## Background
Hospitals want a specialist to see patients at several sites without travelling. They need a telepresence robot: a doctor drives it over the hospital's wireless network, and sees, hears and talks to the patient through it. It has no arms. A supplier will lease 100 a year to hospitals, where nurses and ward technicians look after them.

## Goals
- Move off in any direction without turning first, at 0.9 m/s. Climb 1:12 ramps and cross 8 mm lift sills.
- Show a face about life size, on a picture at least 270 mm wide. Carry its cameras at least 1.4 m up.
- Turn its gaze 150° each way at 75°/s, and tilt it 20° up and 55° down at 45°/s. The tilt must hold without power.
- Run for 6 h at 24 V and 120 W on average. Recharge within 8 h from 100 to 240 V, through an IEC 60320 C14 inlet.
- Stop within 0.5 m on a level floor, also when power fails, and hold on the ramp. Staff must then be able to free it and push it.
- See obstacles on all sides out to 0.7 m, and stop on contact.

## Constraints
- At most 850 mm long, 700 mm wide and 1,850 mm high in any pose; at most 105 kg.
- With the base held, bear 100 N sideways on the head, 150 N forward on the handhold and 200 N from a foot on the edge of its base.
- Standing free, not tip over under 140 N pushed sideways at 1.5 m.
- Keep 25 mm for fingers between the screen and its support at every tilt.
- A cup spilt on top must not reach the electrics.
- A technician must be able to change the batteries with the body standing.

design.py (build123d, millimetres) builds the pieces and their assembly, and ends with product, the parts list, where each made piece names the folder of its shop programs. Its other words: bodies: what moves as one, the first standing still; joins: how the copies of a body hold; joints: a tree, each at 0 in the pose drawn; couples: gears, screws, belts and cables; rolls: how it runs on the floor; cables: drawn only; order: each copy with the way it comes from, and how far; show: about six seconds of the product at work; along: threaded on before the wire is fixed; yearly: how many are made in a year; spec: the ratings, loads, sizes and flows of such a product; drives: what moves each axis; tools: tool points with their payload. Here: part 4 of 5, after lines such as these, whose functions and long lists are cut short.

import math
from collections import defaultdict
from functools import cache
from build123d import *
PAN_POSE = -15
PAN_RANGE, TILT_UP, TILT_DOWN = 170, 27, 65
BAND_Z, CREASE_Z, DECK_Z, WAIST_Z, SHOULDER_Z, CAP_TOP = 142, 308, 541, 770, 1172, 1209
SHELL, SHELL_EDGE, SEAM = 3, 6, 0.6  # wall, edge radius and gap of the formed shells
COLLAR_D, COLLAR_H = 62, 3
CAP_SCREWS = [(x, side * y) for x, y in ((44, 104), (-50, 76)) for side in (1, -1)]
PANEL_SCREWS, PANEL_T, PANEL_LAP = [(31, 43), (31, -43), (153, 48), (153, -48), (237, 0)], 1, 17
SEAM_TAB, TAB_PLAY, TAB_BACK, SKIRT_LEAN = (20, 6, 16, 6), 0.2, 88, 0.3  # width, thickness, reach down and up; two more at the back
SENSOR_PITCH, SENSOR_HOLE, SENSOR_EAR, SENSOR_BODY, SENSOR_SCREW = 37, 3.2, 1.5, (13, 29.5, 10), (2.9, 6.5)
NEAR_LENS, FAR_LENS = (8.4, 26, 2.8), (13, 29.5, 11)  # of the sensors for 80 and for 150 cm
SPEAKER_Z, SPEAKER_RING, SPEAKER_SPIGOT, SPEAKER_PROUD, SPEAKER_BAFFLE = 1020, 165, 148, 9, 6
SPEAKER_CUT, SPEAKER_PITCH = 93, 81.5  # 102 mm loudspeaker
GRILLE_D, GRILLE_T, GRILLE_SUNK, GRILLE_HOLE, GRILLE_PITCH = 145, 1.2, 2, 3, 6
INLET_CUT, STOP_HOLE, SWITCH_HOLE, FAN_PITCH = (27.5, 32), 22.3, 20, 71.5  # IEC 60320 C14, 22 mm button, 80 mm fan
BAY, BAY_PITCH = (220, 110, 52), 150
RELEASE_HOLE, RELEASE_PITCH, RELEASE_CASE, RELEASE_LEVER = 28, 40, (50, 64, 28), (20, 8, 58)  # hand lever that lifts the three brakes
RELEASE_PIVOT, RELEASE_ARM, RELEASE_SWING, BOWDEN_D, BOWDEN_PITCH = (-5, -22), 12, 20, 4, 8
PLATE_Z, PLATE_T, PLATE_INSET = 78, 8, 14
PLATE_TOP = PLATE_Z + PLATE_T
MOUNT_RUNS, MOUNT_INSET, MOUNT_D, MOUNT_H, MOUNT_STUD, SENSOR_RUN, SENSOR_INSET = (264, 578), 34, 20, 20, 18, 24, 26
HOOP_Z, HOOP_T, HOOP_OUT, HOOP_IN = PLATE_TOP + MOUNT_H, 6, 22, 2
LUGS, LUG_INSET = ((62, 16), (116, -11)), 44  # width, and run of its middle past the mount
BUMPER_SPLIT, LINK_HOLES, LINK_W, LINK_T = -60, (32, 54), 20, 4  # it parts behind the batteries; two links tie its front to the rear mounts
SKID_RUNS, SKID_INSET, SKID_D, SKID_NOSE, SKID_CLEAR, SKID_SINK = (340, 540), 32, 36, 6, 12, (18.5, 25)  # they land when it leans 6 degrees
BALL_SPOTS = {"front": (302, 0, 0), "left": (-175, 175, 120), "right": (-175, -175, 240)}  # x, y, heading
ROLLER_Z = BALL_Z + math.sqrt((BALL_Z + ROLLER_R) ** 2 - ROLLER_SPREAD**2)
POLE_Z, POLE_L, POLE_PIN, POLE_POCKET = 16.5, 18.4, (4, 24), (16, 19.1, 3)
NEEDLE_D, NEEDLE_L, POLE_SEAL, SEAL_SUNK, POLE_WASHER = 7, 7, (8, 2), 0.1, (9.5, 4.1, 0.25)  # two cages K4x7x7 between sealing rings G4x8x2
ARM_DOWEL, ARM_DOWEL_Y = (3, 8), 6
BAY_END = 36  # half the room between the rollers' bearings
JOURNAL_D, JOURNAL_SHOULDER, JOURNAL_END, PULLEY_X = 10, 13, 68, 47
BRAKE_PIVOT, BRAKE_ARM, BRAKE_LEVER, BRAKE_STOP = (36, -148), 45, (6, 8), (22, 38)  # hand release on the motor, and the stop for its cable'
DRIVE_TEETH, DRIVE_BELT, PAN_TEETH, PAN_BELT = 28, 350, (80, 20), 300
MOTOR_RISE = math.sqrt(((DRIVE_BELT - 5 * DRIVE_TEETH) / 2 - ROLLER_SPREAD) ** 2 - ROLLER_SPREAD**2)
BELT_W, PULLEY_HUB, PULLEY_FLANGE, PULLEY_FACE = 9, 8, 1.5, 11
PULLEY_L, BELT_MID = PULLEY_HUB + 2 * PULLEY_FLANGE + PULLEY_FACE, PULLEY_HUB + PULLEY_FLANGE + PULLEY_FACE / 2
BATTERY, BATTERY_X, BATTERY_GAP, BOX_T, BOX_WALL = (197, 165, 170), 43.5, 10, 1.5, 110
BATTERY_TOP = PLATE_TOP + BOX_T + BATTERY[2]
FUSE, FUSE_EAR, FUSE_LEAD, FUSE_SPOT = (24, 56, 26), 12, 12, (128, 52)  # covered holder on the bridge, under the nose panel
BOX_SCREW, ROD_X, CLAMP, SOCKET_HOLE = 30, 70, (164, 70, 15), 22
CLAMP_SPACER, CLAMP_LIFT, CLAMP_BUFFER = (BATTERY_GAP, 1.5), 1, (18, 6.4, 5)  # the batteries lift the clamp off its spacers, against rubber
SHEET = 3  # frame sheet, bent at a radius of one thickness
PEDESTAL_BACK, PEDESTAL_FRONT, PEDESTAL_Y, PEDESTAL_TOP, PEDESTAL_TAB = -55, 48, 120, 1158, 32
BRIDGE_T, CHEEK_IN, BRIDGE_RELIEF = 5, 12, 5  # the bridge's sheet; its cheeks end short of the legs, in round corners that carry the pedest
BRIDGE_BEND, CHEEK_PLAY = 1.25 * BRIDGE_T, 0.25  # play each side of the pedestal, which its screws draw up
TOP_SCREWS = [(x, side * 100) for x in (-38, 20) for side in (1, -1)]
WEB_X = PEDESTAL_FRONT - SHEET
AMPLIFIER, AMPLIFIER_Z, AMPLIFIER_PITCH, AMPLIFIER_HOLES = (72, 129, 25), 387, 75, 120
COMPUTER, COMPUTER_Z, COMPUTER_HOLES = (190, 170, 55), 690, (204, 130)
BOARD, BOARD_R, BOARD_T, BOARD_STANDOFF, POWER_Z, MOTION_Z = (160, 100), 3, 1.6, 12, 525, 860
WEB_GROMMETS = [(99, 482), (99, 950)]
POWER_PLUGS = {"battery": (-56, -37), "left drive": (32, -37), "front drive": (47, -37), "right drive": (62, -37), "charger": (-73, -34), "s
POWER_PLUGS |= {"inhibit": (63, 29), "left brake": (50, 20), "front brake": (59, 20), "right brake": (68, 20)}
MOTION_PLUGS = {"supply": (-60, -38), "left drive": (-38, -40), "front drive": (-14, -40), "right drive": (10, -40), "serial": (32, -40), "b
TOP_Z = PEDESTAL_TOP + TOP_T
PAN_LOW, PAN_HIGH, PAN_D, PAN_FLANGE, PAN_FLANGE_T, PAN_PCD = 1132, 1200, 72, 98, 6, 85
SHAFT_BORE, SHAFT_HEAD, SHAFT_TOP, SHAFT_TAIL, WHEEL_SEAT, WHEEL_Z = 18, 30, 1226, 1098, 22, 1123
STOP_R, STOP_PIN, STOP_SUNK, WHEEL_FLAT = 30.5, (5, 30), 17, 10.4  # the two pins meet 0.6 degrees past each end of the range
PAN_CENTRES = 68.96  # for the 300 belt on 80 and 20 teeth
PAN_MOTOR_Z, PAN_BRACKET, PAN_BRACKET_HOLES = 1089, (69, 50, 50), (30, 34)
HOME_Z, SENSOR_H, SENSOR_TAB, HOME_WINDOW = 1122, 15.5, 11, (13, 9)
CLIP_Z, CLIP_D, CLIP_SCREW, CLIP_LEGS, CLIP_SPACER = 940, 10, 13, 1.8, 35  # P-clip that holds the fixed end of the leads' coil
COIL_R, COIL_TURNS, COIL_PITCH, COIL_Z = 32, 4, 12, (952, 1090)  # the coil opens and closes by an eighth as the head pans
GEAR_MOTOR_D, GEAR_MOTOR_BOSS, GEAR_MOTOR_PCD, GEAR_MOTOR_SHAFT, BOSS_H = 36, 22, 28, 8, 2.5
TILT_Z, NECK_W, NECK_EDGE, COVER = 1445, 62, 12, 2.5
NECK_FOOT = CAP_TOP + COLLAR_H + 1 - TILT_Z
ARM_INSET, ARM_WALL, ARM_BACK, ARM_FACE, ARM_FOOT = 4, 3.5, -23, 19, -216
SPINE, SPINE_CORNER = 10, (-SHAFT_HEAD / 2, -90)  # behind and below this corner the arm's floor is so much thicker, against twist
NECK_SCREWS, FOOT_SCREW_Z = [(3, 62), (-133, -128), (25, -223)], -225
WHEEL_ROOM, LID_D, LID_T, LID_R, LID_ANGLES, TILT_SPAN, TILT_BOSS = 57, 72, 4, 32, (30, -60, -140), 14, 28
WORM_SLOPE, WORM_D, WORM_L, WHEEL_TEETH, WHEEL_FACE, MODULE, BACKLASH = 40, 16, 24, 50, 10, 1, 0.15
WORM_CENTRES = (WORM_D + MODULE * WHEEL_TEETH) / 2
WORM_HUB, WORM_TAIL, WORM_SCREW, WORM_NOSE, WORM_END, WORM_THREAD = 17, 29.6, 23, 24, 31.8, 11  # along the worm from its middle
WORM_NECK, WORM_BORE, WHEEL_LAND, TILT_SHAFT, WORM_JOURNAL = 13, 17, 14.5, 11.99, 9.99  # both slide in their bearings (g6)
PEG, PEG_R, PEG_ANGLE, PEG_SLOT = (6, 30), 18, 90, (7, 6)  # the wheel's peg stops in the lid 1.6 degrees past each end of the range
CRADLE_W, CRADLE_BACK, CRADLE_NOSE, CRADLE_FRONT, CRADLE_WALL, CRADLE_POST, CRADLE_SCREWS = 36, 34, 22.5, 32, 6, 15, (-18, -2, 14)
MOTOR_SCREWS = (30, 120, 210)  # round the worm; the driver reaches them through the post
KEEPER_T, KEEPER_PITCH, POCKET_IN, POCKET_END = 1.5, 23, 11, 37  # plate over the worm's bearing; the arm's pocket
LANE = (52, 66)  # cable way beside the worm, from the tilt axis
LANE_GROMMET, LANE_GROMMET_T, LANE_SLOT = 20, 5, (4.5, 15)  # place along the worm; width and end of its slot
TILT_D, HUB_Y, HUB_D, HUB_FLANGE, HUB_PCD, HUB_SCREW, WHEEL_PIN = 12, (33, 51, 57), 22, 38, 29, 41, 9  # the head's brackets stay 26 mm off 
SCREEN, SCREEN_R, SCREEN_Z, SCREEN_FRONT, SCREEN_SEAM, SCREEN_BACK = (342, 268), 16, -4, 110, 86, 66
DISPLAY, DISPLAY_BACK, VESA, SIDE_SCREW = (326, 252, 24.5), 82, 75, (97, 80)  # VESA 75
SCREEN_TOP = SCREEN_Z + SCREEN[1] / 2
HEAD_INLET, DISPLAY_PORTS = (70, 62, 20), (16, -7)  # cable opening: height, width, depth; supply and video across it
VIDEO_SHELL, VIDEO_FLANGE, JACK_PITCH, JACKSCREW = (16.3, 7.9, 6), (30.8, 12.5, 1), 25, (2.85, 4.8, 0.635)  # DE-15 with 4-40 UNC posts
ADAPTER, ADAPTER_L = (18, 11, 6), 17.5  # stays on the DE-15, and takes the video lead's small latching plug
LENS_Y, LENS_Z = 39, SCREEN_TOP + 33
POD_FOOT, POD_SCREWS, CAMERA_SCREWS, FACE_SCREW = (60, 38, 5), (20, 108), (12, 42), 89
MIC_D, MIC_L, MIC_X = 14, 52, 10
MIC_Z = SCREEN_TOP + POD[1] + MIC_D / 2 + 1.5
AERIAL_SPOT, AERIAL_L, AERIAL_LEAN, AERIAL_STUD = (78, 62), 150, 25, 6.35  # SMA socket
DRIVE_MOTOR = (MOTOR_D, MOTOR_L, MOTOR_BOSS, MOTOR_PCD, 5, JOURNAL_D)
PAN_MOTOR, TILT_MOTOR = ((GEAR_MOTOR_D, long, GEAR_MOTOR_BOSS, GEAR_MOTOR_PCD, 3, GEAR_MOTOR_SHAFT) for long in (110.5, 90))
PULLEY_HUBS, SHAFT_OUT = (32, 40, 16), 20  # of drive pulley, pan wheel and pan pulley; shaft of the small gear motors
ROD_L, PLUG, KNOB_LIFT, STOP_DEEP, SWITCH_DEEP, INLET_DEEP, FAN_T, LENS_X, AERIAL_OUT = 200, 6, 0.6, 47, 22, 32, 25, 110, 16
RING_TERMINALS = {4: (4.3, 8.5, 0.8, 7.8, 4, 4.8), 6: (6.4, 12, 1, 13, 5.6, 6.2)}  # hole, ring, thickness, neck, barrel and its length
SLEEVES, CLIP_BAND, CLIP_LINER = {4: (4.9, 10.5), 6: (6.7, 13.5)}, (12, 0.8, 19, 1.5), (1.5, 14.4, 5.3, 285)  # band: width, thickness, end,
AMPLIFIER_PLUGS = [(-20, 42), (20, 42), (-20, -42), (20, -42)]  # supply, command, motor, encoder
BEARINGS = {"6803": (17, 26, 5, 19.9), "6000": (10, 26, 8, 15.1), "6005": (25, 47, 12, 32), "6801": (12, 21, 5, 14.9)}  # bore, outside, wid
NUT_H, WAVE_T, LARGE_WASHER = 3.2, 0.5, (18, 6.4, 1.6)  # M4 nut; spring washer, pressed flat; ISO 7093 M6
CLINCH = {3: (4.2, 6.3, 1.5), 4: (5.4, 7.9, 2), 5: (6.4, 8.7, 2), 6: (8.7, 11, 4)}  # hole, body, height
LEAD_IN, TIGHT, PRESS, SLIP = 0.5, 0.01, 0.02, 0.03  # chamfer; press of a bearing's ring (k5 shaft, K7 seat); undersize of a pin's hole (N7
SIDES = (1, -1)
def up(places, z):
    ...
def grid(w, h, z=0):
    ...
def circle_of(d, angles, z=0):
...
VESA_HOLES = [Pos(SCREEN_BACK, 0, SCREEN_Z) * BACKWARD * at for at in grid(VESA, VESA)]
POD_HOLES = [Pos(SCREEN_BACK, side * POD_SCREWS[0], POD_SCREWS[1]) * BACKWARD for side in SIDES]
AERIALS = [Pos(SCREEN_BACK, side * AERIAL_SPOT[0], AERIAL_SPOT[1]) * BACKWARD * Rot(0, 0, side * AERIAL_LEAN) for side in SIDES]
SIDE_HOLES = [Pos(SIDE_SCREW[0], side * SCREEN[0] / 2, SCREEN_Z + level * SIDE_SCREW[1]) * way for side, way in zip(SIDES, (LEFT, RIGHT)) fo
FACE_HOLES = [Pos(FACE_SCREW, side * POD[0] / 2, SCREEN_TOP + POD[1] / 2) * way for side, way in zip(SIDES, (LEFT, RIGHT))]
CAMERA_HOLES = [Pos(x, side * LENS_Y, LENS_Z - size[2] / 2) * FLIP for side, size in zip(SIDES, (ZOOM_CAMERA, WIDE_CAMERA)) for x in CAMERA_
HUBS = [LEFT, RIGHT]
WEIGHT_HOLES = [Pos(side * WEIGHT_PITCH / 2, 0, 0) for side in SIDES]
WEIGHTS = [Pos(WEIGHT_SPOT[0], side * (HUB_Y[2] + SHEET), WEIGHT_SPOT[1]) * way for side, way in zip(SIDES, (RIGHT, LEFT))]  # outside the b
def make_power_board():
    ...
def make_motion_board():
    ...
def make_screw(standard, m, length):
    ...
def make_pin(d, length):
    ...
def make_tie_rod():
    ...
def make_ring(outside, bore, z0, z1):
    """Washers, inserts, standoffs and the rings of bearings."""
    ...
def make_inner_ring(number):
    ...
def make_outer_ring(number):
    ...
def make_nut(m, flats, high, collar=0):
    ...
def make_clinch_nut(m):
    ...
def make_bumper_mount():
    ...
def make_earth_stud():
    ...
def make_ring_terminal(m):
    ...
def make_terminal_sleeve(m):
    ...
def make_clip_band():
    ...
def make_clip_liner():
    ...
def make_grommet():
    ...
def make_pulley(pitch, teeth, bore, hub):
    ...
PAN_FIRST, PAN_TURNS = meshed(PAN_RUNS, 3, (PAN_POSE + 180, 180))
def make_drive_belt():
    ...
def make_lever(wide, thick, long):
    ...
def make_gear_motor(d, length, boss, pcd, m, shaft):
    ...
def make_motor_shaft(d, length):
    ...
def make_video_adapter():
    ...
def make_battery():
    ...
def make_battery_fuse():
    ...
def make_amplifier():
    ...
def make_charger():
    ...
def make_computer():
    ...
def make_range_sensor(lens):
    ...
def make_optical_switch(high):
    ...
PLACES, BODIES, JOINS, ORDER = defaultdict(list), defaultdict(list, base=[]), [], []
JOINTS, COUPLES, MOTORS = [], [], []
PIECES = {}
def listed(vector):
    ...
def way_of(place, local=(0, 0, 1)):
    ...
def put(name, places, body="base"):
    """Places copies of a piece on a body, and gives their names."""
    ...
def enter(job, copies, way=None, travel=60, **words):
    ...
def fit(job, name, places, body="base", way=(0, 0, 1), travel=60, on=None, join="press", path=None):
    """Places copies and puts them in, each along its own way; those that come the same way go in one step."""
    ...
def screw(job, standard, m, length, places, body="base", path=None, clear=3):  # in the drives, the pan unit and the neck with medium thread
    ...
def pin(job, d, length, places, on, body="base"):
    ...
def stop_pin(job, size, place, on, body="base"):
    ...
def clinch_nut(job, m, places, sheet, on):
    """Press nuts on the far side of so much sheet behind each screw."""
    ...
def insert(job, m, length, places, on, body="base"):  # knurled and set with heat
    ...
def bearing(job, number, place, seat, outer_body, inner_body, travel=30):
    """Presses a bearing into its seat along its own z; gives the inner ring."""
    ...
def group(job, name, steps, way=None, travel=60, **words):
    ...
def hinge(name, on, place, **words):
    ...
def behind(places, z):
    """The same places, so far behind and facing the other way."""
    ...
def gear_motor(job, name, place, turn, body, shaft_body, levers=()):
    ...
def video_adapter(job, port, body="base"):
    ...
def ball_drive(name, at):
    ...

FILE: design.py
def chassis():
    box = Pos(BATTERY_X, 0, PLATE_TOP)
    fit(ORDER, "Base plate", Pos(0, 0, PLATE_Z))
    fit(ORDER, "Battery box", box)
    screw(ORDER, "ISO7380", 5, 8, [box * Pos(side * BOX_SCREW, 0, BOX_T) for side in SIDES])
    rods, buffer = [box * Pos(side * ROD_X, 0, BOX_T) for side in SIDES], BATTERY[2] + BOX_T
    fit(ORDER, "Tie rod", up(rods, ROD_L - BOX_T - PLATE_T), travel=20)
    fit(ORDER, "Clamp spacer", rods, travel=ROD_L, on=["Battery box-1"], join="rests")
    fit(ORDER, "Battery clamp", Pos(BATTERY_X, 0, BATTERY_TOP), travel=30)  # it stays on its rods for good, well inside the batteries' posts
    fit(ORDER, "Clamp buffer", up(rods, buffer), travel=30)
    fit(ORDER, "Large washer M6", up(rods, buffer + CLAMP_BUFFER[2]), travel=30)
    fit(ORDER, "Lock nut M6", up(rods, buffer + CLAMP_BUFFER[2] + LARGE_WASHER[2]), travel=30)
    steps, ears = [], [ON_FUSE * at for at in FUSE_HOLES]
    clinch_nut(steps, 4, ears, BRIDGE_T, fit(steps, "Bridge", Pos()))
    fit(steps, "Battery fuse", ON_FUSE)
    screw(steps, "ISO7380", 4, 10, up(ears, SHEET))
    for k, (leg, first) in enumerate(zip(LEGS, (LEG_SCREWS, LEG_SCREWS[1:2]))):
        job = []
        clinch_nut(job, 6, [leg * at for at in LEG_SCREWS], BRIDGE_T + SHEET, fit(job, "Bridge leg", leg))
        group(steps, f"bridge leg {k + 1}", job, [0, 0, -1])
        screw(steps, "ISO4762", 6, 12, [leg * at for at in first])
    group(ORDER, "bridge", steps, [0, 0, 1], 200)
    screw(ORDER, "ISO4762", 6, 10, [leg * at for leg in LEGS for at in LEG_FEET])
    fit(ORDER, "Bridge strut", STRUTS, way=(1, 0, 0))
    screw(ORDER, "ISO4762", 6, 16, [at * LEG_SCREWS[1] * Pos(0, 0, SHEET) for at in STRUTS])
    screw(ORDER, "ISO4762", 6, 10, [at * STRUT_HOLE for at in STRUTS])
    for name, at in zip(BALL_SPOTS, DRIVES):
        ball_drive(name, at)
    fit(ORDER, "Bumper mount", MOUNTS)
    fit(ORDER, "Lock nut M6", behind(MOUNTS, PLATE_T), travel=20)
    fit(ORDER, "Optical switch", BUMPER_SENSORS)
    screw(ORDER, "ISO7380", 3, 6, [at * Pos(SENSOR_TAB, 0, 2) for at in BUMPER_SENSORS])
    fit(ORDER, "Bumper rest", RESTS, travel=30)
    screw(ORDER, "ISO7380", 5, 16, behind(RESTS, PLATE_T))
    steps = []
    fit(steps, "Rear bumper", Pos(), on=fit(steps, "Rear hoop", Pos(0, 0, HOOP_Z)), join="overmould")
    group(ORDER, "rear bumper", steps, [0, 0, 1], 320)
    fit(ORDER, "Skirt post", POSTS)
    screw(ORDER, "ISO7380", 5, 16, behind(POSTS, PLATE_T))
    fit(ORDER, "Skid", SKIDS, way=(0, 0, -1), travel=30)
    seats = behind(SKIDS, -SKID_SINK[1])
    fit(ORDER, "Large washer M6", seats, travel=30)
    screw(ORDER, "ISO4762", 6, 50, up(seats, LARGE_WASHER[2]), clear=SKID_SINK[1])


def pedestal():
    steps, boards, units = [], [on_web(0, z) * Pos(0, 0, BOARD_STANDOFF - SHEET) for z in (POWER_Z, MOTION_Z)], AMPLIFIER_SCREWS + COMPUTER_SCREWS + CHARGER_SCREWS
    frame = fit(steps, "Pedestal", Pos())
    clinch_nut(steps, 4, units + HOOD_SCREWS + up(BRACKET_SCREWS, -SHEET), SHEET, frame)
    clinch_nut(steps, 5, [Pos(x, y, PEDESTAL_TOP) for x, y in TOP_SCREWS] + [CLIP_FOOT], SHEET, frame)
    clinch_nut(steps, 6, FOOT_SCREWS, BRIDGE_T + CHEEK_PLAY + SHEET, frame)
    fit(steps, "Board standoff", up(BOARD_SCREWS, -SHEET), way=(0, 0, -1), travel=20, on=frame)
    fit(steps, "Earth stud", EARTH, way=(0, 0, -1), travel=25, on=frame)
    lug = EARTH * Pos(0, 0, SHEET + NUT_H)
    fit(steps, "Nut M4", EARTH * Pos(0, 0, SHEET), travel=20)
    enter(steps, put("Earth terminal", [lug]) + put("Earth sleeve", [lug]), way_of(lug), 20)
    fit(steps, "Lock nut M4", lug * Pos(0, 0, RING_TERMINALS[4][2]), travel=20)
    fit(steps, "Grommet", [on_web(*spot) for spot in WEB_GROMMETS], on=frame, join="snap")
    fit(steps, "Amplifier", AMPLIFIERS, travel=110)
    fit(steps, "Computer", on_web(0, COMPUTER_Z), travel=110)
    fit(steps, "Charger", ON_CHARGER)
    screw(steps, "ISO7380", 4, 8, up(units, SHEET))
    fit(steps, "Drip hood", Pos(), way=(1, 0, 0), travel=70)
    screw(steps, "ISO7380", 4, 8, up(HOOD_SCREWS, BOX_T))
    video_adapter(steps, on_web(0, COMPUTER_Z) * COMPUTER_PLUGS["video"])
    fit(steps, "Power board", boards[0], travel=110)
    fit(steps, "Motion board", boards[1], travel=110)
    screw(steps, "ISO7380", 3, 6, up(BOARD_SCREWS, BOARD_STANDOFF - SHEET + BOARD_T))
    fit(steps, "Optical switch", HOME_SENSOR, way=(0, 0, -1), travel=30)
    screw(steps, "ISO7380", 3, 6, HOME_SENSOR * Pos(SENSOR_TAB, 0, 0) * FLIP)
    fit(steps, "Clip spacer", CLIP_FOOT, travel=110)
    clip, washer = CLIP_FOOT * Pos(-CLIP_SCREW, 0, CLIP_SPACER), CLIP_FOOT * Pos(0, 0, CLIP_SPACER + CLIP_LEGS)
    enter(steps, put("Clip band", [clip]) + put("Clip liner", [clip]), way_of(clip), 80)
    enter(steps, put("Washer M5", [washer]), path=[way_of(washer, (4, 0, 0)), way_of(washer, (0, 0, 80))])
    screw(steps, "ISO4762", 5, 45, up([washer], 1))
    for k, at in enumerate(DECK_BRACKETS):
        job = []
        clinch_nut(job, 4, DECK_SCREWS[2 * k : 2 * k + 2], SHELL + SHEET, fit(job, "Shell bracket", at))
        group(steps, f"deck bracket {k + 1}", job, way_of(at, (0, 1, 0)))
    screw(steps, "ISO7380", 4, 8, BRACKET_SCREWS[:4])
    group(ORDER, "pedestal", steps, [0, 0, 1], 80)
    screw(ORDER, "ISO4762", 6, 12, FOOT_SCREWS)


def batteries():
    """They slide in from the sides under the sprung clamp, with the body standing: only the front band and the front bumper come off for them."""
    fit(ORDER, "Battery", BATTERIES, way=(0, 1, 0), travel=290)
    fit(ORDER, "Battery stop", BATTERY_STOPS, way=(0, 1, 0), travel=80)
    screw(ORDER, "ISO4762", 5, 10, [stop * at for stop in BATTERY_STOPS for at in STOP_HOLES])
    for lug in BATTERY_LUGS:
        way_in, washer = [[0, 0, 13], [0, math.copysign(200, lug.position.Y), 0]], up([lug], RING_TERMINALS[6][2])
        enter(ORDER, put("Battery terminal", [lug]) + put("Battery sleeve", [lug]), path=way_in)
        fit(ORDER, "Spring washer M6", washer, path=way_in)
        screw(ORDER, "ISO4762", 6, 10, up(washer, WAVE_T), path=way_in)


def bumper():
    steps = []
    fit(steps, "Bumper", Pos(), on=fit(steps, "Bumper hoop", Pos(0, 0, HOOP_Z)), join="overmould")
    fit(steps, "Hoop link", LINKS, travel=30)
    screw(steps, "ISO4762", 6, 10, up(LINK_SCREWS, LINK_T))
    group(ORDER, "bumper", steps, path=[[0, 0, MOUNT_STUD + 2], [500, 0, 0]])
    fit(ORDER, "Lock nut M6", up(MOUNTS[:2], MOUNT_H + HOOP_T) + up(LINKS, LINK_T), travel=20)


def bands():
    fit(ORDER, "Rear band", Pos(), way=(-1, 0, 0), travel=200)
    fit(ORDER, "Skirt band", Pos(), way=(1, 0, 0), travel=590)
    screw(ORDER, "ISO7380", 3, 8, [at * SEAM_SCREW for at in SEAM_TABS])


def range_sensors(job, name, places):
    fit(job, name, places, way=(0, 0, -1), travel=15)
    screw(job, "TAPPING", *SENSOR_SCREW, behind([at * ear for at in places for ear in SENSOR_EARS], SENSOR_EAR), clear=20)


def sensor_windows(job, shell, places):
    """The bond seals each window in its shell; the sensor comes off it with two screws."""
    fit(job, "Sensor window", places, way=(0, 0, -1), travel=15, on=shell, join="glue")
    range_sensors(job, "Range sensor", [at * BEHIND_WINDOW for at in places])


def skirt():
    steps, holes = [], [FACET * Pos(s, y, 0) for s, y in PANEL_SCREWS]
    shell = fit(steps, "Skirt", Pos())
    sensor_windows(steps, shell, sum(SKIRT_ROWS.values(), []))
    insert(steps, 3, 3, holes, shell)
    seam = [at * SEAM_SCREW for at in SEAM_TABS]
    insert(steps, 3, 4, up(seam, -SHELL - 2 * TAB_PLAY), fit(steps, "Seam tab", SEAM_TABS, way=(0, 0, -1), travel=30, on=shell, join="glue"))
    group(ORDER, "skirt", steps, [0, 0, 1], 870)
    screw(ORDER, "ISO7380", 4, 8, DECK_SCREWS)
    fit(ORDER, "Nose panel", FACET)
    screw(ORDER, "ISO7380", 3, 5, up(holes, PANEL_T))
    PIECES["Button screw M3x5"]["finish"] = "zinc steel"


def pan_unit():
    steps, top, turned, wide = [], Pos(0, 0, TOP_Z), Rot(0, 0, PAN_POSE), BEARINGS["6005"][2]
    housing = fit(steps, "Pan housing", top)
    rings = bearing(steps, "6005", Pos(0, 0, PAN_HIGH - wide), housing, "base", "pan") + bearing(steps, "6005", Pos(0, 0, PAN_LOW + wide) * FLIP, housing, "base", "pan")
    stop_pin(steps, STOP_PIN, Pos(-STOP_R, 0, PAN_LOW + STOP_SUNK) * FLIP, housing)
    fit(steps, "Top plate", Pos(0, 0, PEDESTAL_TOP), way=(0, 0, -1))
    screw(steps, "ISO4762", 5, 12, circle_of(PAN_PCD, CORNERS, TOP_Z + PAN_FLANGE_T))
    shaft = fit(steps, "Pan shaft", top * turned, "pan", travel=110)
    JOINS.extend([ring, shaft[0], "press"] for ring in rings)
    fit(steps, "Shaft nut", Pos(0, 0, PAN_LOW) * FLIP, "pan", travel=40)
    level, hub, job = Pos(0, 0, WHEEL_Z - 2 * BELT_MID), Pos(0, 0, WHEEL_Z) * Rot(0, 0, PAN_TURNS[0]) * FLIP, []
    wheel = fit(job, "Pan wheel", hub, "pan")
    stop_pin(job, STOP_PIN, hub * Pos(-STOP_R, 0, PULLEY_L) * FLIP, wheel, "pan")
    group(steps, "pan wheel", job, [0, 0, -1], 35)
    screw(steps, "ISO4026", 4, 10, hub * Pos(WHEEL_FLAT + 10, 0, PULLEY_HUB / 2) * FORWARD, "pan")
    fit(steps, "Cable bush", [Pos(0, 0, SHAFT_TAIL) * FLIP, Pos(0, 0, SHAFT_TOP)], "pan", travel=15, on=shaft)
    group(ORDER, "pan unit", steps, [-1, 0, 0], 130)
    screw(ORDER, "ISO4762", 5, 16, [Pos(x, y, TOP_Z) for x, y in TOP_SCREWS])
    steps, face, hub = [], Pos(0, PAN_CENTRES, PAN_MOTOR_Z), level * Pos(0, PAN_CENTRES, 0) * Rot(0, 0, PAN_TURNS[1])
    clinch_nut(steps, 4, behind(PAN_BRACKET_SCREWS, 0), SHEET, fit(steps, "Pan bracket", face))
    motor = gear_motor(steps, "Pan motor", face * Rot(0, 0, 45), PAN_TURNS[1] - 45, "base", "pan motor")
    screw(steps, "ISO4762", 3, 8, [face * at for at in circle_of(GEAR_MOTOR_PCD, (0, 90, 180, 270), SHEET)])
    pulley = fit(steps, "Pan pulley", hub, "pan motor", travel=25)
    screw(steps, "ISO4026", 4, 5, hub * Pos(GEAR_MOTOR_SHAFT / 2 - 1 + 5, 0, PULLEY_HUB / 2) * FORWARD, "pan motor")
    group(ORDER, "pan drive", steps, [-1, 0, 0], 110)
    screw(ORDER, "ISO7380", 4, 8, behind(PAN_BRACKET_SCREWS, SHEET))
    loop = put("Pan belt", [level])
    enter(ORDER, loop, in_place="wound")  # slipped on from below, with the motor's bracket slid inward
    hinge("pan", "base", Pos(0, 0, TILT_Z), range=[-PAN_RANGE - PAN_POSE, PAN_RANGE - PAN_POSE])
    COUPLES.append({"follows": "pan motor", "drive": "pan", "between": pulley + wheel, "belt": loop[0]})
    MOTORS.append({"joint": "pan", "by": motor, "rated": 3.5, "peak": 5.5, "speed": 90})


def torso():
    fit(ORDER, "Shell bracket", TORSO_BRACKETS, way=(0, 1, 0))
    screw(ORDER, "ISO7380", 4, 8, BRACKET_SCREWS[4:])
    steps, job, baffle, pot = [], [], SPEAKER * Pos(0, 0, -SPEAKER_BAFFLE), KNOB * Pos(0, 0, -SHELL)
    shell = fit(steps, "Torso front", Pos())
    sensor_windows(steps, shell, WAIST_WINDOWS)
    pane = fit(steps, "Waist window", HOLDER, travel=15, on=shell, join="glue")
    fit(steps, "Sensor holder", HOLDER, way=(0, 0, -1), travel=15, on=pane, join="glue")
    range_sensors(steps, "Long range sensor", [HOLDER * at for at in BEHIND_PANE])
    for name, at, hole in zip(("Lower left", "Lower right", "Upper left", "Upper right"), TORSO_BRACKETS, TORSO_SCREWS):
        insert(steps, 4, 8, hole * Pos(0, 0, -SHELL - SHEET), fit(steps, name + " block", at, way=(0, -1, 0), travel=30, on=shell, join="glue"))
    ring = fit(steps, "Speaker ring", SPEAKER, on=shell, join="glue")
    fit(steps, "Speaker", baffle)
    screw(steps, "TAPPING", 3.5, 9.5, [baffle * at for at in grid(SPEAKER_PITCH, SPEAKER_PITCH, 1)])
    fit(steps, "Grille", SPEAKER * Pos(0, 0, SPEAKER_PROUD - GRILLE_SUNK - GRILLE_T), on=ring, join="glue")
    volume = put("Potentiometer", [pot]) + put("Potentiometer shaft", [pot], "volume")
    enter(steps, volume, way_of(pot, (0, 0, -1)), 30)
    fit(steps, "Potentiometer nut", KNOB, travel=25)
    fit(steps, "Volume knob", KNOB * Pos(0, 0, KNOB_LIFT), "volume", travel=25, on=volume[1:])
    hinge("volume", "base", KNOB, range=[-150, 150])
    group(ORDER, "torso front", steps, [1, 0, 0], 480)
    steps, fan, bay = [], FAN * Pos(0, 0, -SHELL - FAN_T), [BACK_BAY * Pos(side * BAY_PITCH / 2, 0, 0) for side in SIDES]
    shell = fit(steps, "Torso back", Pos())
    fit(steps, "Inlet boot", INLET, way=(0, 0, -1), travel=30, on=fit(steps, "Mains inlet", INLET, on=shell, join="snap"))
    stop = put("Stop button", [STOP]) + put("Stop button head", [STOP], "stop")
    enter(steps, stop, way_of(STOP, (0, 0, 1)), 60)
    fit(steps, "Stop button nut", behind([STOP], SHELL), travel=20)
    fit(steps, "Stop button contacts", STOP, way=(0, 0, -1), travel=20)
    JOINTS.append({"name": "stop", "type": "slide", "on": "base", "moves": "stop", "at": listed(STOP.position), "axis": way_of(STOP, (0, 0, -1)), "range": [0, 5]})
    switch = put("Main switch", [SWITCH]) + put("Main switch rocker", [SWITCH], "switch")
    enter(steps, switch, way_of(SWITCH), 30)
    JOINS.append([switch[0], shell[0], "snap"])
    hinge("switch", "base", SWITCH * BACKWARD, range=[0, 20])
    enter(steps, put("Brake release", [RELEASE]) + put("Brake release lever", [RELEASE * RELEASE_HINGE], "release"), way_of(RELEASE, (0, 0, -1)), 50)
    screw(steps, "ISO7380", 4, 10, [RELEASE * at for at in RELEASE_HOLES])
    hinge("release", "base", RELEASE * RELEASE_HINGE, range=[0, RELEASE_SWING], holds_by="hand")  # squeezed up toward the grip; the brakes' springs draw it back
    fit(steps, "Headset hook", HOOK, travel=20)
    screw(steps, "ISO7380", 4, 10, behind([HOOK], SHELL))
    blower = put("Fan", [fan]) + put("Fan rotor", [fan], "fan")
    enter(steps, blower, way_of(FAN, (0, 0, -1)), 30)
    hinge("fan", "base", FAN)
    screw(steps, "ISO7380", 4, 35, [FAN * at for at in grid(FAN_PITCH, FAN_PITCH)])
    fit(steps, "Lock nut M4", [fan * at * FLIP for at in grid(FAN_PITCH, FAN_PITCH)], travel=15)
    insert(job, 4, 8, behind(bay, 0), fit(job, "Accessory bay", BACK_BAY))
    group(steps, "bay", job, way_of(BACK_BAY), 20)
    screw(steps, "ISO7380", 4, 10, behind(bay, SHELL))
    group(ORDER, "torso back", steps, path=[[-60, 0, 0], [-220, 0, 10]])
    screw(ORDER, "ISO7380", 4, 12, TORSO_SCREWS)
    fit(ORDER, "Cap standoff", [Pos(x, y, TOP_Z) for x, y in CAP_SCREWS], travel=15)
    steps = []
    cap = fit(steps, "Shoulder cap", Pos())
    fit(steps, "Grip plate", Pos(0, 0, SHOULDER_Z + SEAM), way=(0, 0, -1), on=cap, join="glue")
    collar = fit(steps, "Neck collar", Pos(0, 0, CAP_TOP), travel=20, on=cap, join="glue")
    fit(steps, "Neck seal", Pos(0, 0, CAP_TOP + COLLAR_H) * FLIP, way=(0, 0, -1), travel=20, on=collar)
    group(ORDER, "shoulder cap", steps, [0, 0, 1])  # over a fitting sleeve on the pan shaft


def neck():
    steps, job, worm, left, wide = [], [], NECK * WORM, NECK * LEFT, BEARINGS["6801"][2]
    arm = fit(steps, "Neck arm", NECK, "pan")
    bearing(steps, "6801", left * Pos(0, 0, -TILT_SPAN - wide), arm, "pan", "tilt")
    fit(steps, "Tilt switch", NECK * TILT_SWITCH, "pan")
    screw(steps, "ISO7380", 3, 6, NECK * TILT_SWITCH * Pos(SENSOR_TAB, 0, 2), "pan")
    shaft = fit(job, "Tilt shaft", left, "tilt")
    wheel = fit(job, "Worm wheel", left, "tilt", travel=80)
    pin(job, 4, 20, left * Pos(-10, 0, WHEEL_PIN) * FORWARD, wheel, "tilt")
    stop_pin(job, PEG, left * circle_of(2 * PEG_R, [PEG_ANGLE], ARM_FACE - PEG[1])[0], wheel, "tilt")
    group(steps, "worm wheel", job, way_of(left), 90)
    job, face, nose, turned = [], worm * Pos(0, 0, -CRADLE_BACK), worm * Pos(0, 0, CRADLE_FRONT), worm * Rot(0, 0, WORM_TURN)
    cradle = fit(job, "Worm cradle", worm, "pan")
    motor = gear_motor(job, "Tilt motor", face * Rot(0, 0, MOTOR_SCREWS[0] - 45), WORM_TURN + 45 - MOTOR_SCREWS[0], "pan", "tilt motor")
    for at in circle_of(GEAR_MOTOR_PCD, MOTOR_SCREWS, CRADLE_WALL):
        screw(job, "ISO4762", 3, 10, face * at, "pan", path=[way_of(worm, (0, 0, 13)), way_of(worm, (0, 40, 0))])
    screw_worm = fit(job, "Worm", turned, "tilt motor", travel=75)
    bearing(job, "6000", worm * Pos(0, 0, WORM_NOSE), cradle, "pan", "tilt motor")  # clamped by both rings: it takes the worm's thrust both ways
    fit(job, "Bearing keeper", nose, "pan", travel=15)
    screw(job, "ISO7380", 3, 6, [nose * at for at in grid(KEEPER_PITCH, KEEPER_PITCH, KEEPER_T)], "pan")
    fit(job, "Large washer M4", nose, "tilt motor", travel=15)
    screw(job, "ISO7380", 4, 10, nose * Pos(0, 0, 1), "tilt motor")
    screw(job, "ISO4026", 4, 6, turned * Pos(GEAR_MOTOR_SHAFT / 2 - 1 + 6, 0, -WORM_SCREW) * FORWARD, "tilt motor")  # tightened on the flat last, with the motor's shaft in the middle of its end play
    group(steps, "worm drive", job, path=[way_of(worm, (-3, 0, 0)), way_of(worm, (0, 50, 0))])
    screw(steps, "ISO7380", 4, 10, [worm * at * Pos(0, 0, -ARM_BACK - ARM_FACE) for at in CRADLE_HOLES], "pan")
    job, lid = [], left * Pos(0, 0, ARM_FACE)
    bearing(job, "6801", lid * FLIP, fit(job, "Gear lid", lid, "pan"), "pan", "tilt")
    group(steps, "gear lid", job, way_of(left), 50)
    screw(steps, "ISO7380", 3, 10, [lid * at * Pos(0, 0, LID_T) for at in LID_HOLES], "pan")
    fit(steps, "Parallel key", [left * at for at in KEYS], "tilt", travel=10, on=shaft)
    group(ORDER, "neck", steps, [0, 0, 1], 30)
    screw(ORDER, "ISO7380", 5, 8, [NECK * Pos(0, side * ARM_FACE, FOOT_SCREW_Z) * way for side, way in zip(SIDES, HUBS)], "pan")
    fit(ORDER, "Neck grommet", worm * Pos(WORM_CENTRES - sum(LANE) / 2, 0, LANE_GROMMET), "pan", way=(0, 1, 0), on=arm, join="glue")
    steps = []
    insert(steps, 3, 4, [NECK * Pos(x, ARM_BACK, z) * LEFT for x, z in NECK_SCREWS], fit(steps, "Right neck cover", NECK, "pan"), "pan")
    group(ORDER, "right neck cover", steps, way_of(NECK, (0, -1, 0)), 70)
    fit(ORDER, "Left neck cover", NECK, "pan", way=(0, 1, 0), travel=70)
    screw(ORDER, "ISO4762", 3, 50, [NECK * Pos(x, -ARM_BACK, z) * LEFT for x, z in NECK_SCREWS], "pan")
    fit(ORDER, "Tilt hub", [NECK * hub for hub in HUBS], "tilt", travel=30)
    screw(ORDER, "ISO4026", 4, 5, [NECK * hub * Pos(-TILT_SHAFT / 2 - 5, 0, HUB_SCREW) * BACKWARD for hub in HUBS], "tilt")
    screw(ORDER, "ISO7380", 4, 8, [Pos(x, y, CAP_TOP) for x, y in CAP_SCREWS])
    hinge("tilt", "pan", left, range=[-TILT_UP, TILT_DOWN])
    COUPLES.append({"follows": "tilt motor", "drive": "tilt", "ratio": -WHEEL_TEETH, "between": screw_worm + wheel})
    MOTORS.append({"joint": "tilt", "by": motor, "rated": 6, "peak": 9, "speed": 60})


def head():
    steps, job, at, outside = [], [], lambda places: [NECK * place for place in places], HUB_Y[2] + SHEET
    back = fit(steps, "Screen back", NECK, "tilt")
    insert(steps, 4, 8, at(POD_HOLES), back, "tilt")
    fit(steps, "Aerial", at(AERIALS), "tilt", travel=20)
    fit(steps, "Aerial nut", behind(at(AERIALS), COVER), "tilt", travel=25)
    fit(steps, "Display", NECK, "tilt", way=(1, 0, 0))
    video_adapter(steps, NECK * DISPLAY_PLUGS[1], "tilt")
    for name in ("Left head bracket", "Right head bracket"):
        fit(steps, name, NECK, "tilt", way=(-1, 0, 0))
    screw(steps, "ISO7380", 4, 25, up(at(VESA_HOLES), SHEET), "tilt")
    fit(steps, "Counterweight", at(WEIGHTS), "tilt", way=(0, 0, -1))
    screw(steps, "ISO10642", 3, 12, at([weight * hole * Pos(0, 0, SHEET) for weight in WEIGHTS for hole in WEIGHT_HOLES]), "tilt")
    fit(steps, "Bezel", NECK, "tilt", way=(1, 0, 0))
    screw(steps, "ISO10642", 3, 12, at(SIDE_HOLES), "tilt")
    pod, cap = fit(job, "Camera pod", NECK, "tilt"), []
    for side, name in zip(SIDES, ("Zoom camera", "Wide camera")):
        fit(job, name, NECK * Pos(0, side * LENS_Y, LENS_Z), "tilt", way=(1, 0, 0), travel=110)
    screw(job, "ISO4762", 3, 8, up(at(CAMERA_HOLES), 3), "tilt")
    insert(cap, 3, 4, up(at(FACE_HOLES), -COVER - 0.25), fit(cap, "Pod face", NECK, "tilt"), "tilt")
    group(job, "pod face", cap, way_of(NECK, (1, 0, 0)), 40)
    screw(job, "ISO7380", 3, 6, at(FACE_HOLES), "tilt")
    fit(job, "Microphone", NECK * Pos(MIC_X, 0, MIC_Z) * FORWARD, "tilt", on=pod, join="glue")
    group(steps, "camera pod", job, [0, 0, 1], 90)
    screw(steps, "ISO7380", 4, 12, up(at(POD_HOLES), POD_FOOT[2]), "tilt")
    group(ORDER, "head", steps, way_of(NECK, (1, 0, 0)), 150)
    screw(ORDER, "ISO7380", 4, 8, at([hub * hole * Pos(0, 0, outside) for hub in HUBS for hole in HUB_HOLES]), "tilt")


for stage in (chassis, pedestal, skirt, pan_unit, torso, neck, head, batteries, bumper, bands):
    stage()


# ---------------------------------------------------------------- cables

CABLES, BEND = [], 3.4  # bend radius in diameters; plugs and cable ties are left out


def spot(place, *local):
    return (place * Pos(*local)).position


def cable(d, *corners, finish="black rubber", bend=BEND):
    """Straight runs from corner to corner, with round bends; a list is a smooth curve; a body's name says what carries the corners after it."""
    body, points, through = "base", [], []
    for corner in corners:
        if isinstance(corner, str):
            body = corner
        elif isinstance(corner, list):
            points += [(body, point, 0) for point in corner]
        else:
            points.append((body, Vector(corner), bend * d))
    ways = [(b[1] - a[1]).normalized() for a, b in zip(points, points[1:])]
    for (body, point, radius), come, go in zip(points, ways[:1] + ways, ways + ways[-1:]):
        cut = radius * math.tan(math.radians(come.get_angle(go)) / 2)
        ends = [(point - come * cut, come), (point + go * cut, go)] if cut > 0.01 else [(point, (come + go).normalized())]
        through += [[body, [round(v, 2) for v in at], listed(way)] for at, way in ends]
    CABLES.append({"d": d, "finish": finish, "through": through})


def lead(place, lane, shift=0):
    """From a plug that faces back, out to a lane at that x."""
    start = spot(place, shift, 0, 0)
    return [start, Vector(lane, start.Y, start.Z)]


def board_plugs(plugs, z):
    return {name: on_web(0, z) * Pos(x, y, BOARD_STANDOFF - SHEET + BOARD_T) for name, (x, y) in plugs.items()}


POWER, MOTION = board_plugs(POWER_PLUGS, POWER_Z), board_plugs(MOTION_PLUGS, MOTION_Z)
PORTS = {name: on_web(0, COMPUTER_Z) * at * Pos(0, 0, ADAPTER_L if name == "video" else PLUG) for name, at in COMPUTER_PLUGS.items()}


def rising(d, low, high, lane):
    """From a plug below to a plug above, straight where it passes the computer."""
    start, end = lead(low, lane), lead(high, lane)
    cable(d, *start, *end[::-1])

def supply_cables():
    tail = lambda lug, m, further: [spot(lug, RING_TERMINALS[m][3] + SLEEVES[m][1] + out, 0, RING_TERMINALS[m][4] / 2) for out in (0, further)]
    for lug, side in zip(BATTERY_LUGS[2:], (-1, 1)):
        start, end = tail(lug, 6, 32), spot(ON_FUSE, 0, side * FUSE[1] / 2, FUSE_LEAD)
        cable(5, *start, (start[1].X, start[1].Y, end.Z), (start[1].X, side * 101, end.Z), (end.X, side * 101, end.Z), end)
    for lug, shift, finish in zip(BATTERY_LUGS, (-3.6, 3.6), ("red rubber", "black rubber")):
        start, end = tail(lug, 6, 32), lead(POWER["battery"], -62, shift)
        cable(5, *start, (start[1].X, start[1].Y, 330), (start[1].X, end[1].Y, 440), *end[::-1], finish=finish)
    earth = tail(EARTH * Pos(0, 0, SHEET + NUT_H), 4, 16)
    cable(3, spot(INLET, 0, 3, -INLET_DEEP), spot(INLET, 0, 3, -INLET_DEEP - 14), (-40, -30, 566), (earth[1].X, -80, earth[1].Z), *earth[::-1], finish="#8fb52a rubber")
    inlet, eye, (mains, charge) = spot(INLET, 0, 0, -INLET_DEEP), on_web(*WEB_GROMMETS[0]).position, (spot(ON_CHARGER * at, 0, 0, PLUG) for at in CHARGER_PLUGS)
    cable(6, inlet, spot(INLET, 0, 0, -INLET_DEEP - 24), (-32, eye.Y, mains.Z), (mains.X, eye.Y, mains.Z), mains, finish="grey rubber")
    cable(4.5, *lead(POWER["charger"], 4), (4, eye.Y, eye.Z - 4), (charge.X, eye.Y, eye.Z - 4), (charge.X, eye.Y, charge.Z), charge)
    cable(2.5, *lead(POWER["inhibit"], 10), (10, eye.Y - 5, eye.Z - 1), (charge.X + 5, eye.Y - 5, eye.Z - 1), (charge.X + 5, eye.Y - 5, charge.Z), charge + Vector(5, 0, 0))
    cable(3.5, *lead(POWER["switch"], -46), (-46, SWITCH.position.Y, spot(SWITCH, 0, 0, -52).Z), spot(SWITCH, 0, 0, -SWITCH_DEEP))
    cable(4, *lead(POWER["stop"], -52), (-52, STOP.position.Y, 700), spot(STOP, 0, -90, -36), spot(STOP, 0, -19, -36), finish="red rubber")
    cable(2.5, *lead(POWER["fan"], -58), spot(FAN, 26, -90, -22), spot(FAN, 26, -40, -22))
    rising(5, POWER["motion"], MOTION["supply"], -22)
    cable(4, *lead(POWER["computer"], PORTS["supply"].position.X), PORTS["supply"].position)


def drive_cables():
    for name, drive, amplifier in zip(BALL_SPOTS, DRIVES, AMPLIFIERS):
        supply, command, *outputs = (amplifier * Pos(x, y, AMPLIFIER[2] + PLUG) for x, y in AMPLIFIER_PLUGS)
        rising(5, supply, POWER[name + " drive"], -8)
        rising(3.5, command, MOTION[name + " drive"], -36)
        plug = drive * Pos(BAY_END, 0, ROLLER_Z + MOTOR_RISE) * FORWARD * DRIVE_PLUG
        for d, side, output in zip((5, 3.5, 3), (-1, 1, 0), outputs + [POWER[name + " brake"]]):
            lane = -72 + 6 * side if name == "front" else -24 if side else -14
            start, end = spot(plug, 6 * side, 0, PLUG), lead(output, lane if side else -14)
            top = Vector(start.X, start.Y, outputs[0].position.Z)
            around = [(130, 6 * side - 150, top.Z), (lane, 6 * side - 150, top.Z)] if name == "front" else []
            rise = [] if side else [(lane, end[1].Y, top.Z)]
            cable(d, start, top, *around, *rise, *end[::-1], finish="orange rubber" if d == 5 else "grey rubber")
    motor = Vector(0, PAN_CENTRES, PAN_MOTOR_Z - PAN_MOTOR[1] - PLUG)
    cable(4, *lead(MOTION["pan"], 0), (0, MOTION["pan"].position.Y, 925), motor - Vector(0, 0, 20), motor)
    cable(3.5, PORTS["serial"].position, *lead(MOTION["serial"], PORTS["serial"].position.X, 0)[::-1])


def release_cables():
    """Three Bowden cables run from the hand lever down the back, past the fan and through the deck, one to each motor's brake."""
    for name, drive, k in zip(BALL_SPOTS, DRIVES, (0, 1, -1)):
        anchor, lane = RELEASE * RELEASE_HINGE * Pos(RELEASE_ARM, -RELEASE_LEVER[1] / 2, k * BOWDEN_PITCH), 5 * k - 50
        lever = drive * Pos(BAY_END, 0, ROLLER_Z + MOTOR_RISE) * FORWARD * BRAKE_HINGE * Pos(BRAKE_ARM, BRAKE_LEVER[1] / 2, 0)
        down = [spot(anchor, 0, -25, 0), spot(anchor, 0, -65, 0), (-70, lane, 990), (-70, lane, WAIST_Z), (-59, lane, 600), (-59, lane, 490)]
        around = [(-80, -142, 450), (120, -142, 420)] * (name == "front")
        cable(BOWDEN_D, "release", anchor.position, "base", *down, *around, spot(lever, 0, 140, 0), spot(lever, 0, BRAKE_STOP[0], 0), name + " brake", lever.position, bend=10)


def sensor_loom(sensors, out=15, rise=0):
    """From the back of each range sensor to that of the next; gives the back of the first."""
    backs, lift = up(sensors, -SENSOR_BODY[2]), Vector(0, 0, rise)
    for a, b in zip(backs, backs[1:]):
        cable(3, spot(a, 0, 4, 0), spot(a, 0, 4, -out) + lift, spot(b, 0, -4, -out) + lift, spot(b, 0, -4, 0), finish="grey rubber")
    return backs[0]


def sensor_cables():
    eye = on_web(*WEB_GROMMETS[1]).position
    for name, row in SKIRT_ROWS.items():
        first, start = sensor_loom([at * BEHIND_WINDOW for at in row[::-1]]), lead(MOTION[name + " skirt"], -44)
        cable(4, *start, (-44, start[0].Y - 6, 375), spot(first, 0, 0, -30), first.position, finish="grey rubber")
    row = [at * BEHIND_WINDOW for at in sorted(WAIST_WINDOWS, key=lambda at: at.position.Y)]
    first = sensor_loom(row[:3] + [HOLDER * at for at in BEHIND_PANE] + row[3:], 4, 14)
    cable(3.5, *lead(MOTION["waist"], 10), (10, eye.Y, eye.Z - 3), (64, eye.Y, eye.Z - 3), (64, -136, 850), spot(first, 0, 25, 3), spot(first, 0, SENSOR_BODY[1] / 2, 3), finish="grey rubber")
    for side in SIDES:
        for run, shift, way in zip(MOUNT_RUNS, (2, 6), ([(-66, side * 160, 385), (125, side * 160, 385)], [(-100, side * 110, 365)])):
            start, at = lead(MOTION["bumper"], -28, -shift * side), lambda inset, z=12: on_base(side * (run + SENSOR_RUN), inset, PLATE_TOP + z).position
            cable(2.5, *start, (-28, start[0].Y, 440), *[(-66, side * 70, 400)] * (shift == 2), *way, at(LUG_INSET + 13, 200 + 40 * (shift == 2)), at(LUG_INSET + 13), at(SENSOR_INSET + 6), finish="grey rubber")
    cable(2.5, *lead(MOTION["home"], 24), (24, 104, 945), (37, 104, HOME_Z), (37, 60, HOME_Z), (42, 30, HOME_Z), spot(HOME_SENSOR, -6, 0, 8), finish="grey rubber")
    pot, speaker = KNOB * Pos(0, -16, -SHELL - 2.2), SPEAKER * Pos(-10, -35, -SPEAKER_BAFFLE - 15)
    for side, end in zip(SIDES, ([spot(speaker, -50, -10, -8), speaker.position], [spot(pot, 0, -40, -14), pot.position])):
        audio, y = spot(PORTS["audio"], 3 * side, 0, 0), eye.Y - 2.5 * side
        cable(3, audio, (audio.X, audio.Y, 805), (-6, y - 6, 850), (-6, y, eye.Z + 2.5), (70, y, eye.Z + 2.5), *end)


def neck_cables():
    """Six leads wind in a loose coil from the clip to the pan shaft, are tied to its bush and turn with it; five go on past the tilt joint in a loop."""
    head = lambda x, y, z: spot(NECK, x, y, z)
    lane = lambda out, along, y: head(along_worm(out, along)[0], y, along_worm(out, along)[1])

    def middle(share):
        """The coil's middle line, from -1 in the clip to 1 on the axis."""
        (low, high), ends, wound = COIL_Z, share**6, COIL_TURNS * COIL_PITCH / 2
        turn = Rot(0, 0, PAN_POSE + 180 * COIL_TURNS * share)
        clip = WEB_X - CLIP_SPACER - CLIP_BAND[1] - CLIP_LINER[0] - CLIP_D / 2
        return Pos(clip * ends * (share < 0), 0, 0) * turn * Pos(0, COIL_R * (1 - ends) ** 2, (low + high) / 2 + share * (wound + ends * ((high - low) / 2 - wound)))

    def coil(x, y, steps=8 * COIL_TURNS):
        points = []
        for share in (k / steps for k in range(-steps, steps + 1)):
            at, along = middle(share), (middle(share + 0.001).position - middle(share - 0.001).position).normalized()
            beside = Plane(at).y_dir.cross(along).normalized()
            points.append(at.position + beside * x + along.cross(beside) * y)
        return points

    def to_neck(start, x, y, beside):
        wound, low, raised = coil(x, y), ARM_FOOT + 4.5 + 0.3 * x, beside + SPINE / 2
        up_the_arm = [head(-34, raised, low), head(-78, raised, low + 2), head(-108, raised, -194), head(-147, raised, -142)]
        return [*start, (wound[0].X, wound[0].Y, CLIP_Z - 18), wound[:-1], "pan", wound[-1:], head(x, y, NECK_FOOT - 3), head(x, y, low), *up_the_arm]

    def past_tilt(start, x, y, beside):
        out = sum(LANE) / 2
        return [*to_neck(start, x, y, beside), head(-153, beside + SPINE / 2, SPINE_CORNER[1] + 5), lane(out, -154, beside), lane(out, 52, beside)]

    def loop(beside, to):
        return [head(-28, beside, 110), "tilt", head(12, 1.5 * beside, 126), head(36, to, inlet)]

    port = lambda name: [PORTS[name].position, Vector(PORTS[name].position.X, PORTS[name].position.Y, 840)]
    inlet, (supply, video) = HEAD_INLET[0], DISPLAY_PORTS
    cable(4.5, *past_tilt(port("video"), 3.1, 0, -2.5), *loop(-2.5, video), head(DISPLAY_BACK - ADAPTER_L, video, inlet))
    start = lead(POWER["head"], -29)
    cable(4, *past_tilt([*start, (-29, start[0].Y, 840)], 0.5, 3.3, 8), *loop(8, supply), head(DISPLAY_BACK - PLUG, supply, inlet), finish="red rubber")
    camera = [head(CAMERA_HOLE_X, 0, SCREEN_TOP - 16), head(CAMERA_HOLE_X, 0, LENS_Z), head(CAMERA_HOLE_X - 3, LENS_Y, LENS_Z), head(-PLUG, LENS_Y, LENS_Z)]
    cable(4, *past_tilt(port("camera"), 0.5, -3.3, -8), head(-20, -44, 96), head(-62, -36, 100), "tilt", head(-62, 0, 106), *camera)
    for side, name in zip(SIDES, ("left aerial", "right aerial")):
        stud, edge = head(SCREEN_BACK + 7.5, side * (AERIAL_SPOT[0] - AERIAL_STUD / 2), AERIAL_SPOT[1]), side * (HEAD_INLET[1] / 2 - 6)
        cable(2.5, *past_tilt(port(name), -2.7, side * 3.1, side * 12.5), *loop(side * 12.5, edge), head(SCREEN_BACK + 8.5, edge, inlet), stud)
    motor = -CRADLE_BACK - TILT_MOTOR[1] - PLUG
    cable(4, *to_neck(lead(MOTION["tilt"], 12), -1.8, 0, 3), lane(WORM_CENTRES, motor - 32, 0), lane(WORM_CENTRES, motor, 0))
    floor, switch = 2 - ARM_FACE, NECK * TILT_SWITCH
    beside_motor = [lane(POCKET_IN + 2, -16, floor), lane(POCKET_IN + 2, -40, floor), lane(POCKET_IN + 8, -60, floor), lane(POCKET_IN + 8, motor + 3, floor)]
    cable(2.5, "pan", spot(switch, -6, 0, 2), spot(switch, -13, 0, 2), *beside_motor, lane(WORM_CENTRES - 2, motor + 3, -2), finish="grey rubber")  # three cores
    cable(3, "tilt", head(0, LENS_Y - 10, LENS_Z + 12), head(-27, LENS_Y - 10, LENS_Z + 12), head(-27, -LENS_Y, LENS_Z), head(-PLUG, -LENS_Y, LENS_Z))
    cable(2.5, "tilt", head(MIC_X, 0, MIC_Z), head(MIC_X - 20, 0, MIC_Z), head(MIC_X - 20, 0, LENS_Z + 10), head(MIC_X - 20, 10 - LENS_Y, LENS_Z + 8), head(0, 10 - LENS_Y, LENS_Z + 8))


for loom in (supply_cables, drive_cables, release_cables, sensor_cables, neck_cables):
    loom()

if __name__ == "__main__":
    assembly = Compound(
        children=[
            *[at * make_base_plate() for at in PLACES["Base plate"]],  # Base plate
            *[at * make_battery_box() for at in PLACES["Battery box"]],  # Battery box
            *[at * make_screw("ISO7380", 5, 8) for at in PLACES["Button screw M5x8"]],  # Button screw M5x8
            *[at * make_tie_rod() for at in PLACES["Tie rod"]],  # Tie rod
            *[at * make_bridge() for at in PLACES["Bridge"]],  # Bridge
            *[at * make_bridge_leg() for at in PLACES["Bridge leg"]],  # Bridge leg
            *[at * make_bridge_strut() for at in PLACES["Bridge strut"]],  # Bridge strut
            *[at * make_screw("ISO4762", 6, 12) for at in PLACES["Cap screw M6x12"]],  # Cap screw M6x12
            *[at * make_screw("ISO4762", 6, 16) for at in PLACES["Cap screw M6x16"]],  # Cap screw M6x16
            *[at * make_clinch_nut(6) for at in PLACES["Clinch nut M6"]],  # Clinch nut M6
            *[at * make_screw("ISO4762", 6, 10) for at in PLACES["Cap screw M6x10"]],  # Cap screw M6x10
            *[at * make_drive_housing() for at in PLACES["Drive housing"]],  # Drive housing
            *[at * make_guide_fork() for at in PLACES["Guide fork"]],  # Guide fork
            *[at * make_guide_roller() for at in PLACES["Guide roller"]],  # Guide roller
            *[at * make_pin(6, 45) for at in PLACES["Pin 6x45"]],  # Pin 6x45
            *[at * make_screw("ISO4762", 5, 25) for at in PLACES["Cap screw M5x25"]],  # Cap screw M5x25
            *[at * make_upright_plate() for at in PLACES["Upright plate"]],  # Upright plate
            *[at * make_inner_ring("6000") for at in PLACES["Bearing 6000 inner"]],  # Bearing 6000 inner
            *[at * make_outer_ring("6000") for at in PLACES["Bearing 6000 outer"]],  # Bearing 6000 outer
            *[at * make_primary_roller() for at in PLACES["Primary roller"]],  # Primary roller
            *[at * make_bearing_spacer() for at in PLACES["Bearing spacer"]],  # Bearing spacer
            *[at * make_inner_ring("6803") for at in PLACES["Bearing 6803 inner"]],  # Bearing 6803 inner
            *[at * make_outer_ring("6803") for at in PLACES["Bearing 6803 outer"]],  # Bearing 6803 outer
            *[at * make_pole_carrier() for at in PLACES["Pole carrier"]],  # Pole carrier
            *[at * make_pole_roller() for at in PLACES["Pole roller"]],  # Pole roller
            *[at * make_ring(NEEDLE_D, POLE_PIN[0] + SLIP, 0, NEEDLE_L) for at in PLACES["Needle bearing"]],  # Needle bearing
            *[at * make_ring(POLE_SEAL[0], POLE_PIN[0], 0, POLE_SEAL[1]) for at in PLACES["Pole seal"]],  # Pole seal
            *[at * make_ring(*POLE_WASHER[:2], 0, POLE_WASHER[2]) for at in PLACES["Pole washer"]],  # Pole washer
            *[at * make_pin(*POLE_PIN) for at in PLACES["Hardened pin 4x24"]],  # Hardened pin 4x24
            *[at * make_pin(*ARM_DOWEL) for at in PLACES["Pin 3x8"]],  # Pin 3x8
            *[at * make_drive_journal() for at in PLACES["Drive journal"]],  # Drive journal
            *[at * make_idle_journal() for at in PLACES["Idle journal"]],  # Idle journal
            *[at * make_screw("ISO7380", 4, 10) for at in PLACES["Button screw M4x10"]],  # Button screw M4x10
            *[at * make_gear_motor(*DRIVE_MOTOR) for at in PLACES["Drive motor"]],  # Drive motor
            *[at * make_motor_shaft(JOURNAL_D, JOURNAL_END - BAY_END) for at in PLACES["Drive motor shaft"]],  # Drive motor shaft
            *[at * make_lever(*BRAKE_LEVER, BRAKE_ARM + 3) for at in PLACES["Brake lever"]],  # Brake lever
            *[at * make_ring(10, 5.3, 0, 1) for at in PLACES["Washer M5"]],  # Washer M5
            *[at * make_screw("ISO4762", 5, 20) for at in PLACES["Cap screw M5x20"]],  # Cap screw M5x20
            *[at * make_pin(4, 16) for at in PLACES["Pin 4x16"]],  # Pin 4x16
            *[at * make_pulley(5, DRIVE_TEETH, JOURNAL_D, PULLEY_HUBS[0]) for at in PLACES["Drive pulley"]],  # Drive pulley
            *[at * make_screw("ISO4026", 4, 12) for at in PLACES["Set screw M4x12"]],  # Set screw M4x12
            *[at * make_drive_belt() for at in PLACES["Drive belt"]],  # Drive belt
            *[at * make_ball_core() for at in PLACES["Ball core"]],  # Ball core
            *[at * make_ball() for at in PLACES["Ball"]],  # Ball
            *[at * make_tread_plug() for at in PLACES["Tread plug"]],  # Tread plug
            *[at * make_retainer_ring() for at in PLACES["Retainer ring"]],  # Retainer ring
            *[at * make_wiper() for at in PLACES["Wiper"]],  # Wiper
            *[at * make_wiper_plate() for at in PLACES["Wiper plate"]],  # Wiper plate
            *[at * make_screw("ISO4762", 4, 12) for at in PLACES["Cap screw M4x12"]],  # Cap screw M4x12
            *[at * make_bumper_mount() for at in PLACES["Bumper mount"]],  # Bumper mount
            *[at * make_nut(6, 10, 5.2, 1.8) for at in PLACES["Lock nut M6"]],  # Lock nut M6
            *[at * make_optical_switch(SENSOR_H) for at in PLACES["Optical switch"]],  # Optical switch
            *[at * make_screw("ISO7380", 3, 6) for at in PLACES["Button screw M3x6"]],  # Button screw M3x6
            *[at * make_pedestal() for at in PLACES["Pedestal"]],  # Pedestal
            *[at * make_clinch_nut(4) for at in PLACES["Clinch nut M4"]],  # Clinch nut M4
            *[at * make_clinch_nut(5) for at in PLACES["Clinch nut M5"]],  # Clinch nut M5
            *[at * make_ring(CLINCH[3][0], 3, 0, BOARD_STANDOFF) for at in PLACES["Board standoff"]],  # Board standoff
            *[at * make_earth_stud() for at in PLACES["Earth stud"]],  # Earth stud
            *[at * make_nut(4, 7, NUT_H) for at in PLACES["Nut M4"]],  # Nut M4
            *[at * make_ring_terminal(4) for at in PLACES["Earth terminal"]],  # Earth terminal
            *[at * make_terminal_sleeve(4) for at in PLACES["Earth sleeve"]],  # Earth sleeve
            *[at * make_nut(4, 7, 3.2, 1.8) for at in PLACES["Lock nut M4"]],  # Lock nut M4
            *[at * make_grommet() for at in PLACES["Grommet"]],  # Grommet
            *[at * make_amplifier() for at in PLACES["Amplifier"]],  # Amplifier
            *[at * make_computer() for at in PLACES["Computer"]],  # Computer
            *[at * make_charger() for at in PLACES["Charger"]],  # Charger
            *[at * make_drip_hood() for at in PLACES["Drip hood"]],  # Drip hood
            *[at * make_video_adapter() for at in PLACES["Video adapter"]],  # Video adapter
            *[at * make_screw("UNC", *JACKSCREW[:2]) for at in PLACES["Jackscrew"]],  # Jackscrew
            *[at * make_screw("ISO7380", 4, 8) for at in PLACES["Button screw M4x8"]],  # Button screw M4x8
            *[at * make_power_board() for at in PLACES["Power board"]],  # Power board
            *[at * make_motion_board() for at in PLACES["Motion board"]],  # Motion board
            *[at * make_ring(10, 5.3, 0, CLIP_SPACER) for at in PLACES["Clip spacer"]],  # Clip spacer
            *[at * make_clip_band() for at in PLACES["Clip band"]],  # Clip band
            *[at * make_clip_liner() for at in PLACES["Clip liner"]],  # Clip liner
            *[at * make_screw("ISO4762", 5, 45) for at in PLACES["Cap screw M5x45"]],  # Cap screw M5x45
            *[at * make_shell_bracket() for at in PLACES["Shell bracket"]],  # Shell bracket
            *[at * make_battery() for at in PLACES["Battery"]],  # Battery
            *[at * make_battery_clamp() for at in PLACES["Battery clamp"]],  # Battery clamp
            *[at * make_clamp_spacer() for at in PLACES["Clamp spacer"]],  # Clamp spacer
            *[at * make_ring(*CLAMP_BUFFER[:2], 0, CLAMP_BUFFER[2]) for at in PLACES["Clamp buffer"]],  # Clamp buffer
            *[at * make_ring(*LARGE_WASHER[:2], 0, LARGE_WASHER[2]) for at in PLACES["Large washer M6"]],  # Large washer M6
            *[at * make_battery_stop() for at in PLACES["Battery stop"]],  # Battery stop
            *[at * make_screw("ISO4762", 5, 10) for at in PLACES["Cap screw M5x10"]],  # Cap screw M5x10
            *[at * make_battery_fuse() for at in PLACES["Battery fuse"]],  # Battery fuse
            *[at * make_ring_terminal(6) for at in PLACES["Battery terminal"]],  # Battery terminal
            *[at * make_terminal_sleeve(6) for at in PLACES["Battery sleeve"]],  # Battery sleeve
            *[at * make_ring(12, 6.4, 0, WAVE_T) for at in PLACES["Spring washer M6"]],  # Spring washer M6
            *[at * make_bumper_hoop() for at in PLACES["Bumper hoop"]],  # Bumper hoop
            *[at * make_bumper() for at in PLACES["Bumper"]],  # Bumper
            *[at * make_rear_hoop() for at in PLACES["Rear hoop"]],  # Rear hoop
            *[at * make_rear_bumper() for at in PLACES["Rear bumper"]],  # Rear bumper
            *[at * make_hoop_link() for at in PLACES["Hoop link"]],  # Hoop link
            *[at * make_skid() for at in PLACES["Skid"]],  # Skid
            *[at * make_screw("ISO4762", 6, 50) for at in PLACES["Cap screw M6x50"]],  # Cap screw M6x50
            *[at * make_bumper_rest() for at in PLACES["Bumper rest"]],  # Bumper rest
            *[at * make_skirt_post() for at in PLACES["Skirt post"]],  # Skirt post
            *[at * make_screw("ISO7380", 5, 16) for at in PLACES["Button screw M5x16"]],  # Button screw M5x16
            *[at * make_skirt_band() for at in PLACES["Skirt band"]],  # Skirt band
            *[at * make_rear_band() for at in PLACES["Rear band"]],  # Rear band
            *[at * make_skirt() for at in PLACES["Skirt"]],  # Skirt
            *[at * make_seam_tab() for at in PLACES["Seam tab"]],  # Seam tab
            *[at * make_screw("ISO7380", 3, 8) for at in PLACES["Button screw M3x8"]],  # Button screw M3x8
            *[at * make_sensor_window() for at in PLACES["Sensor window"]],  # Sensor window
            *[at * make_range_sensor(NEAR_LENS) for at in PLACES["Range sensor"]],  # Range sensor
            *[at * make_screw("TAPPING", *SENSOR_SCREW) for at in PLACES["Tapping screw 2.9x6.5"]],  # Tapping screw 2.9x6.5
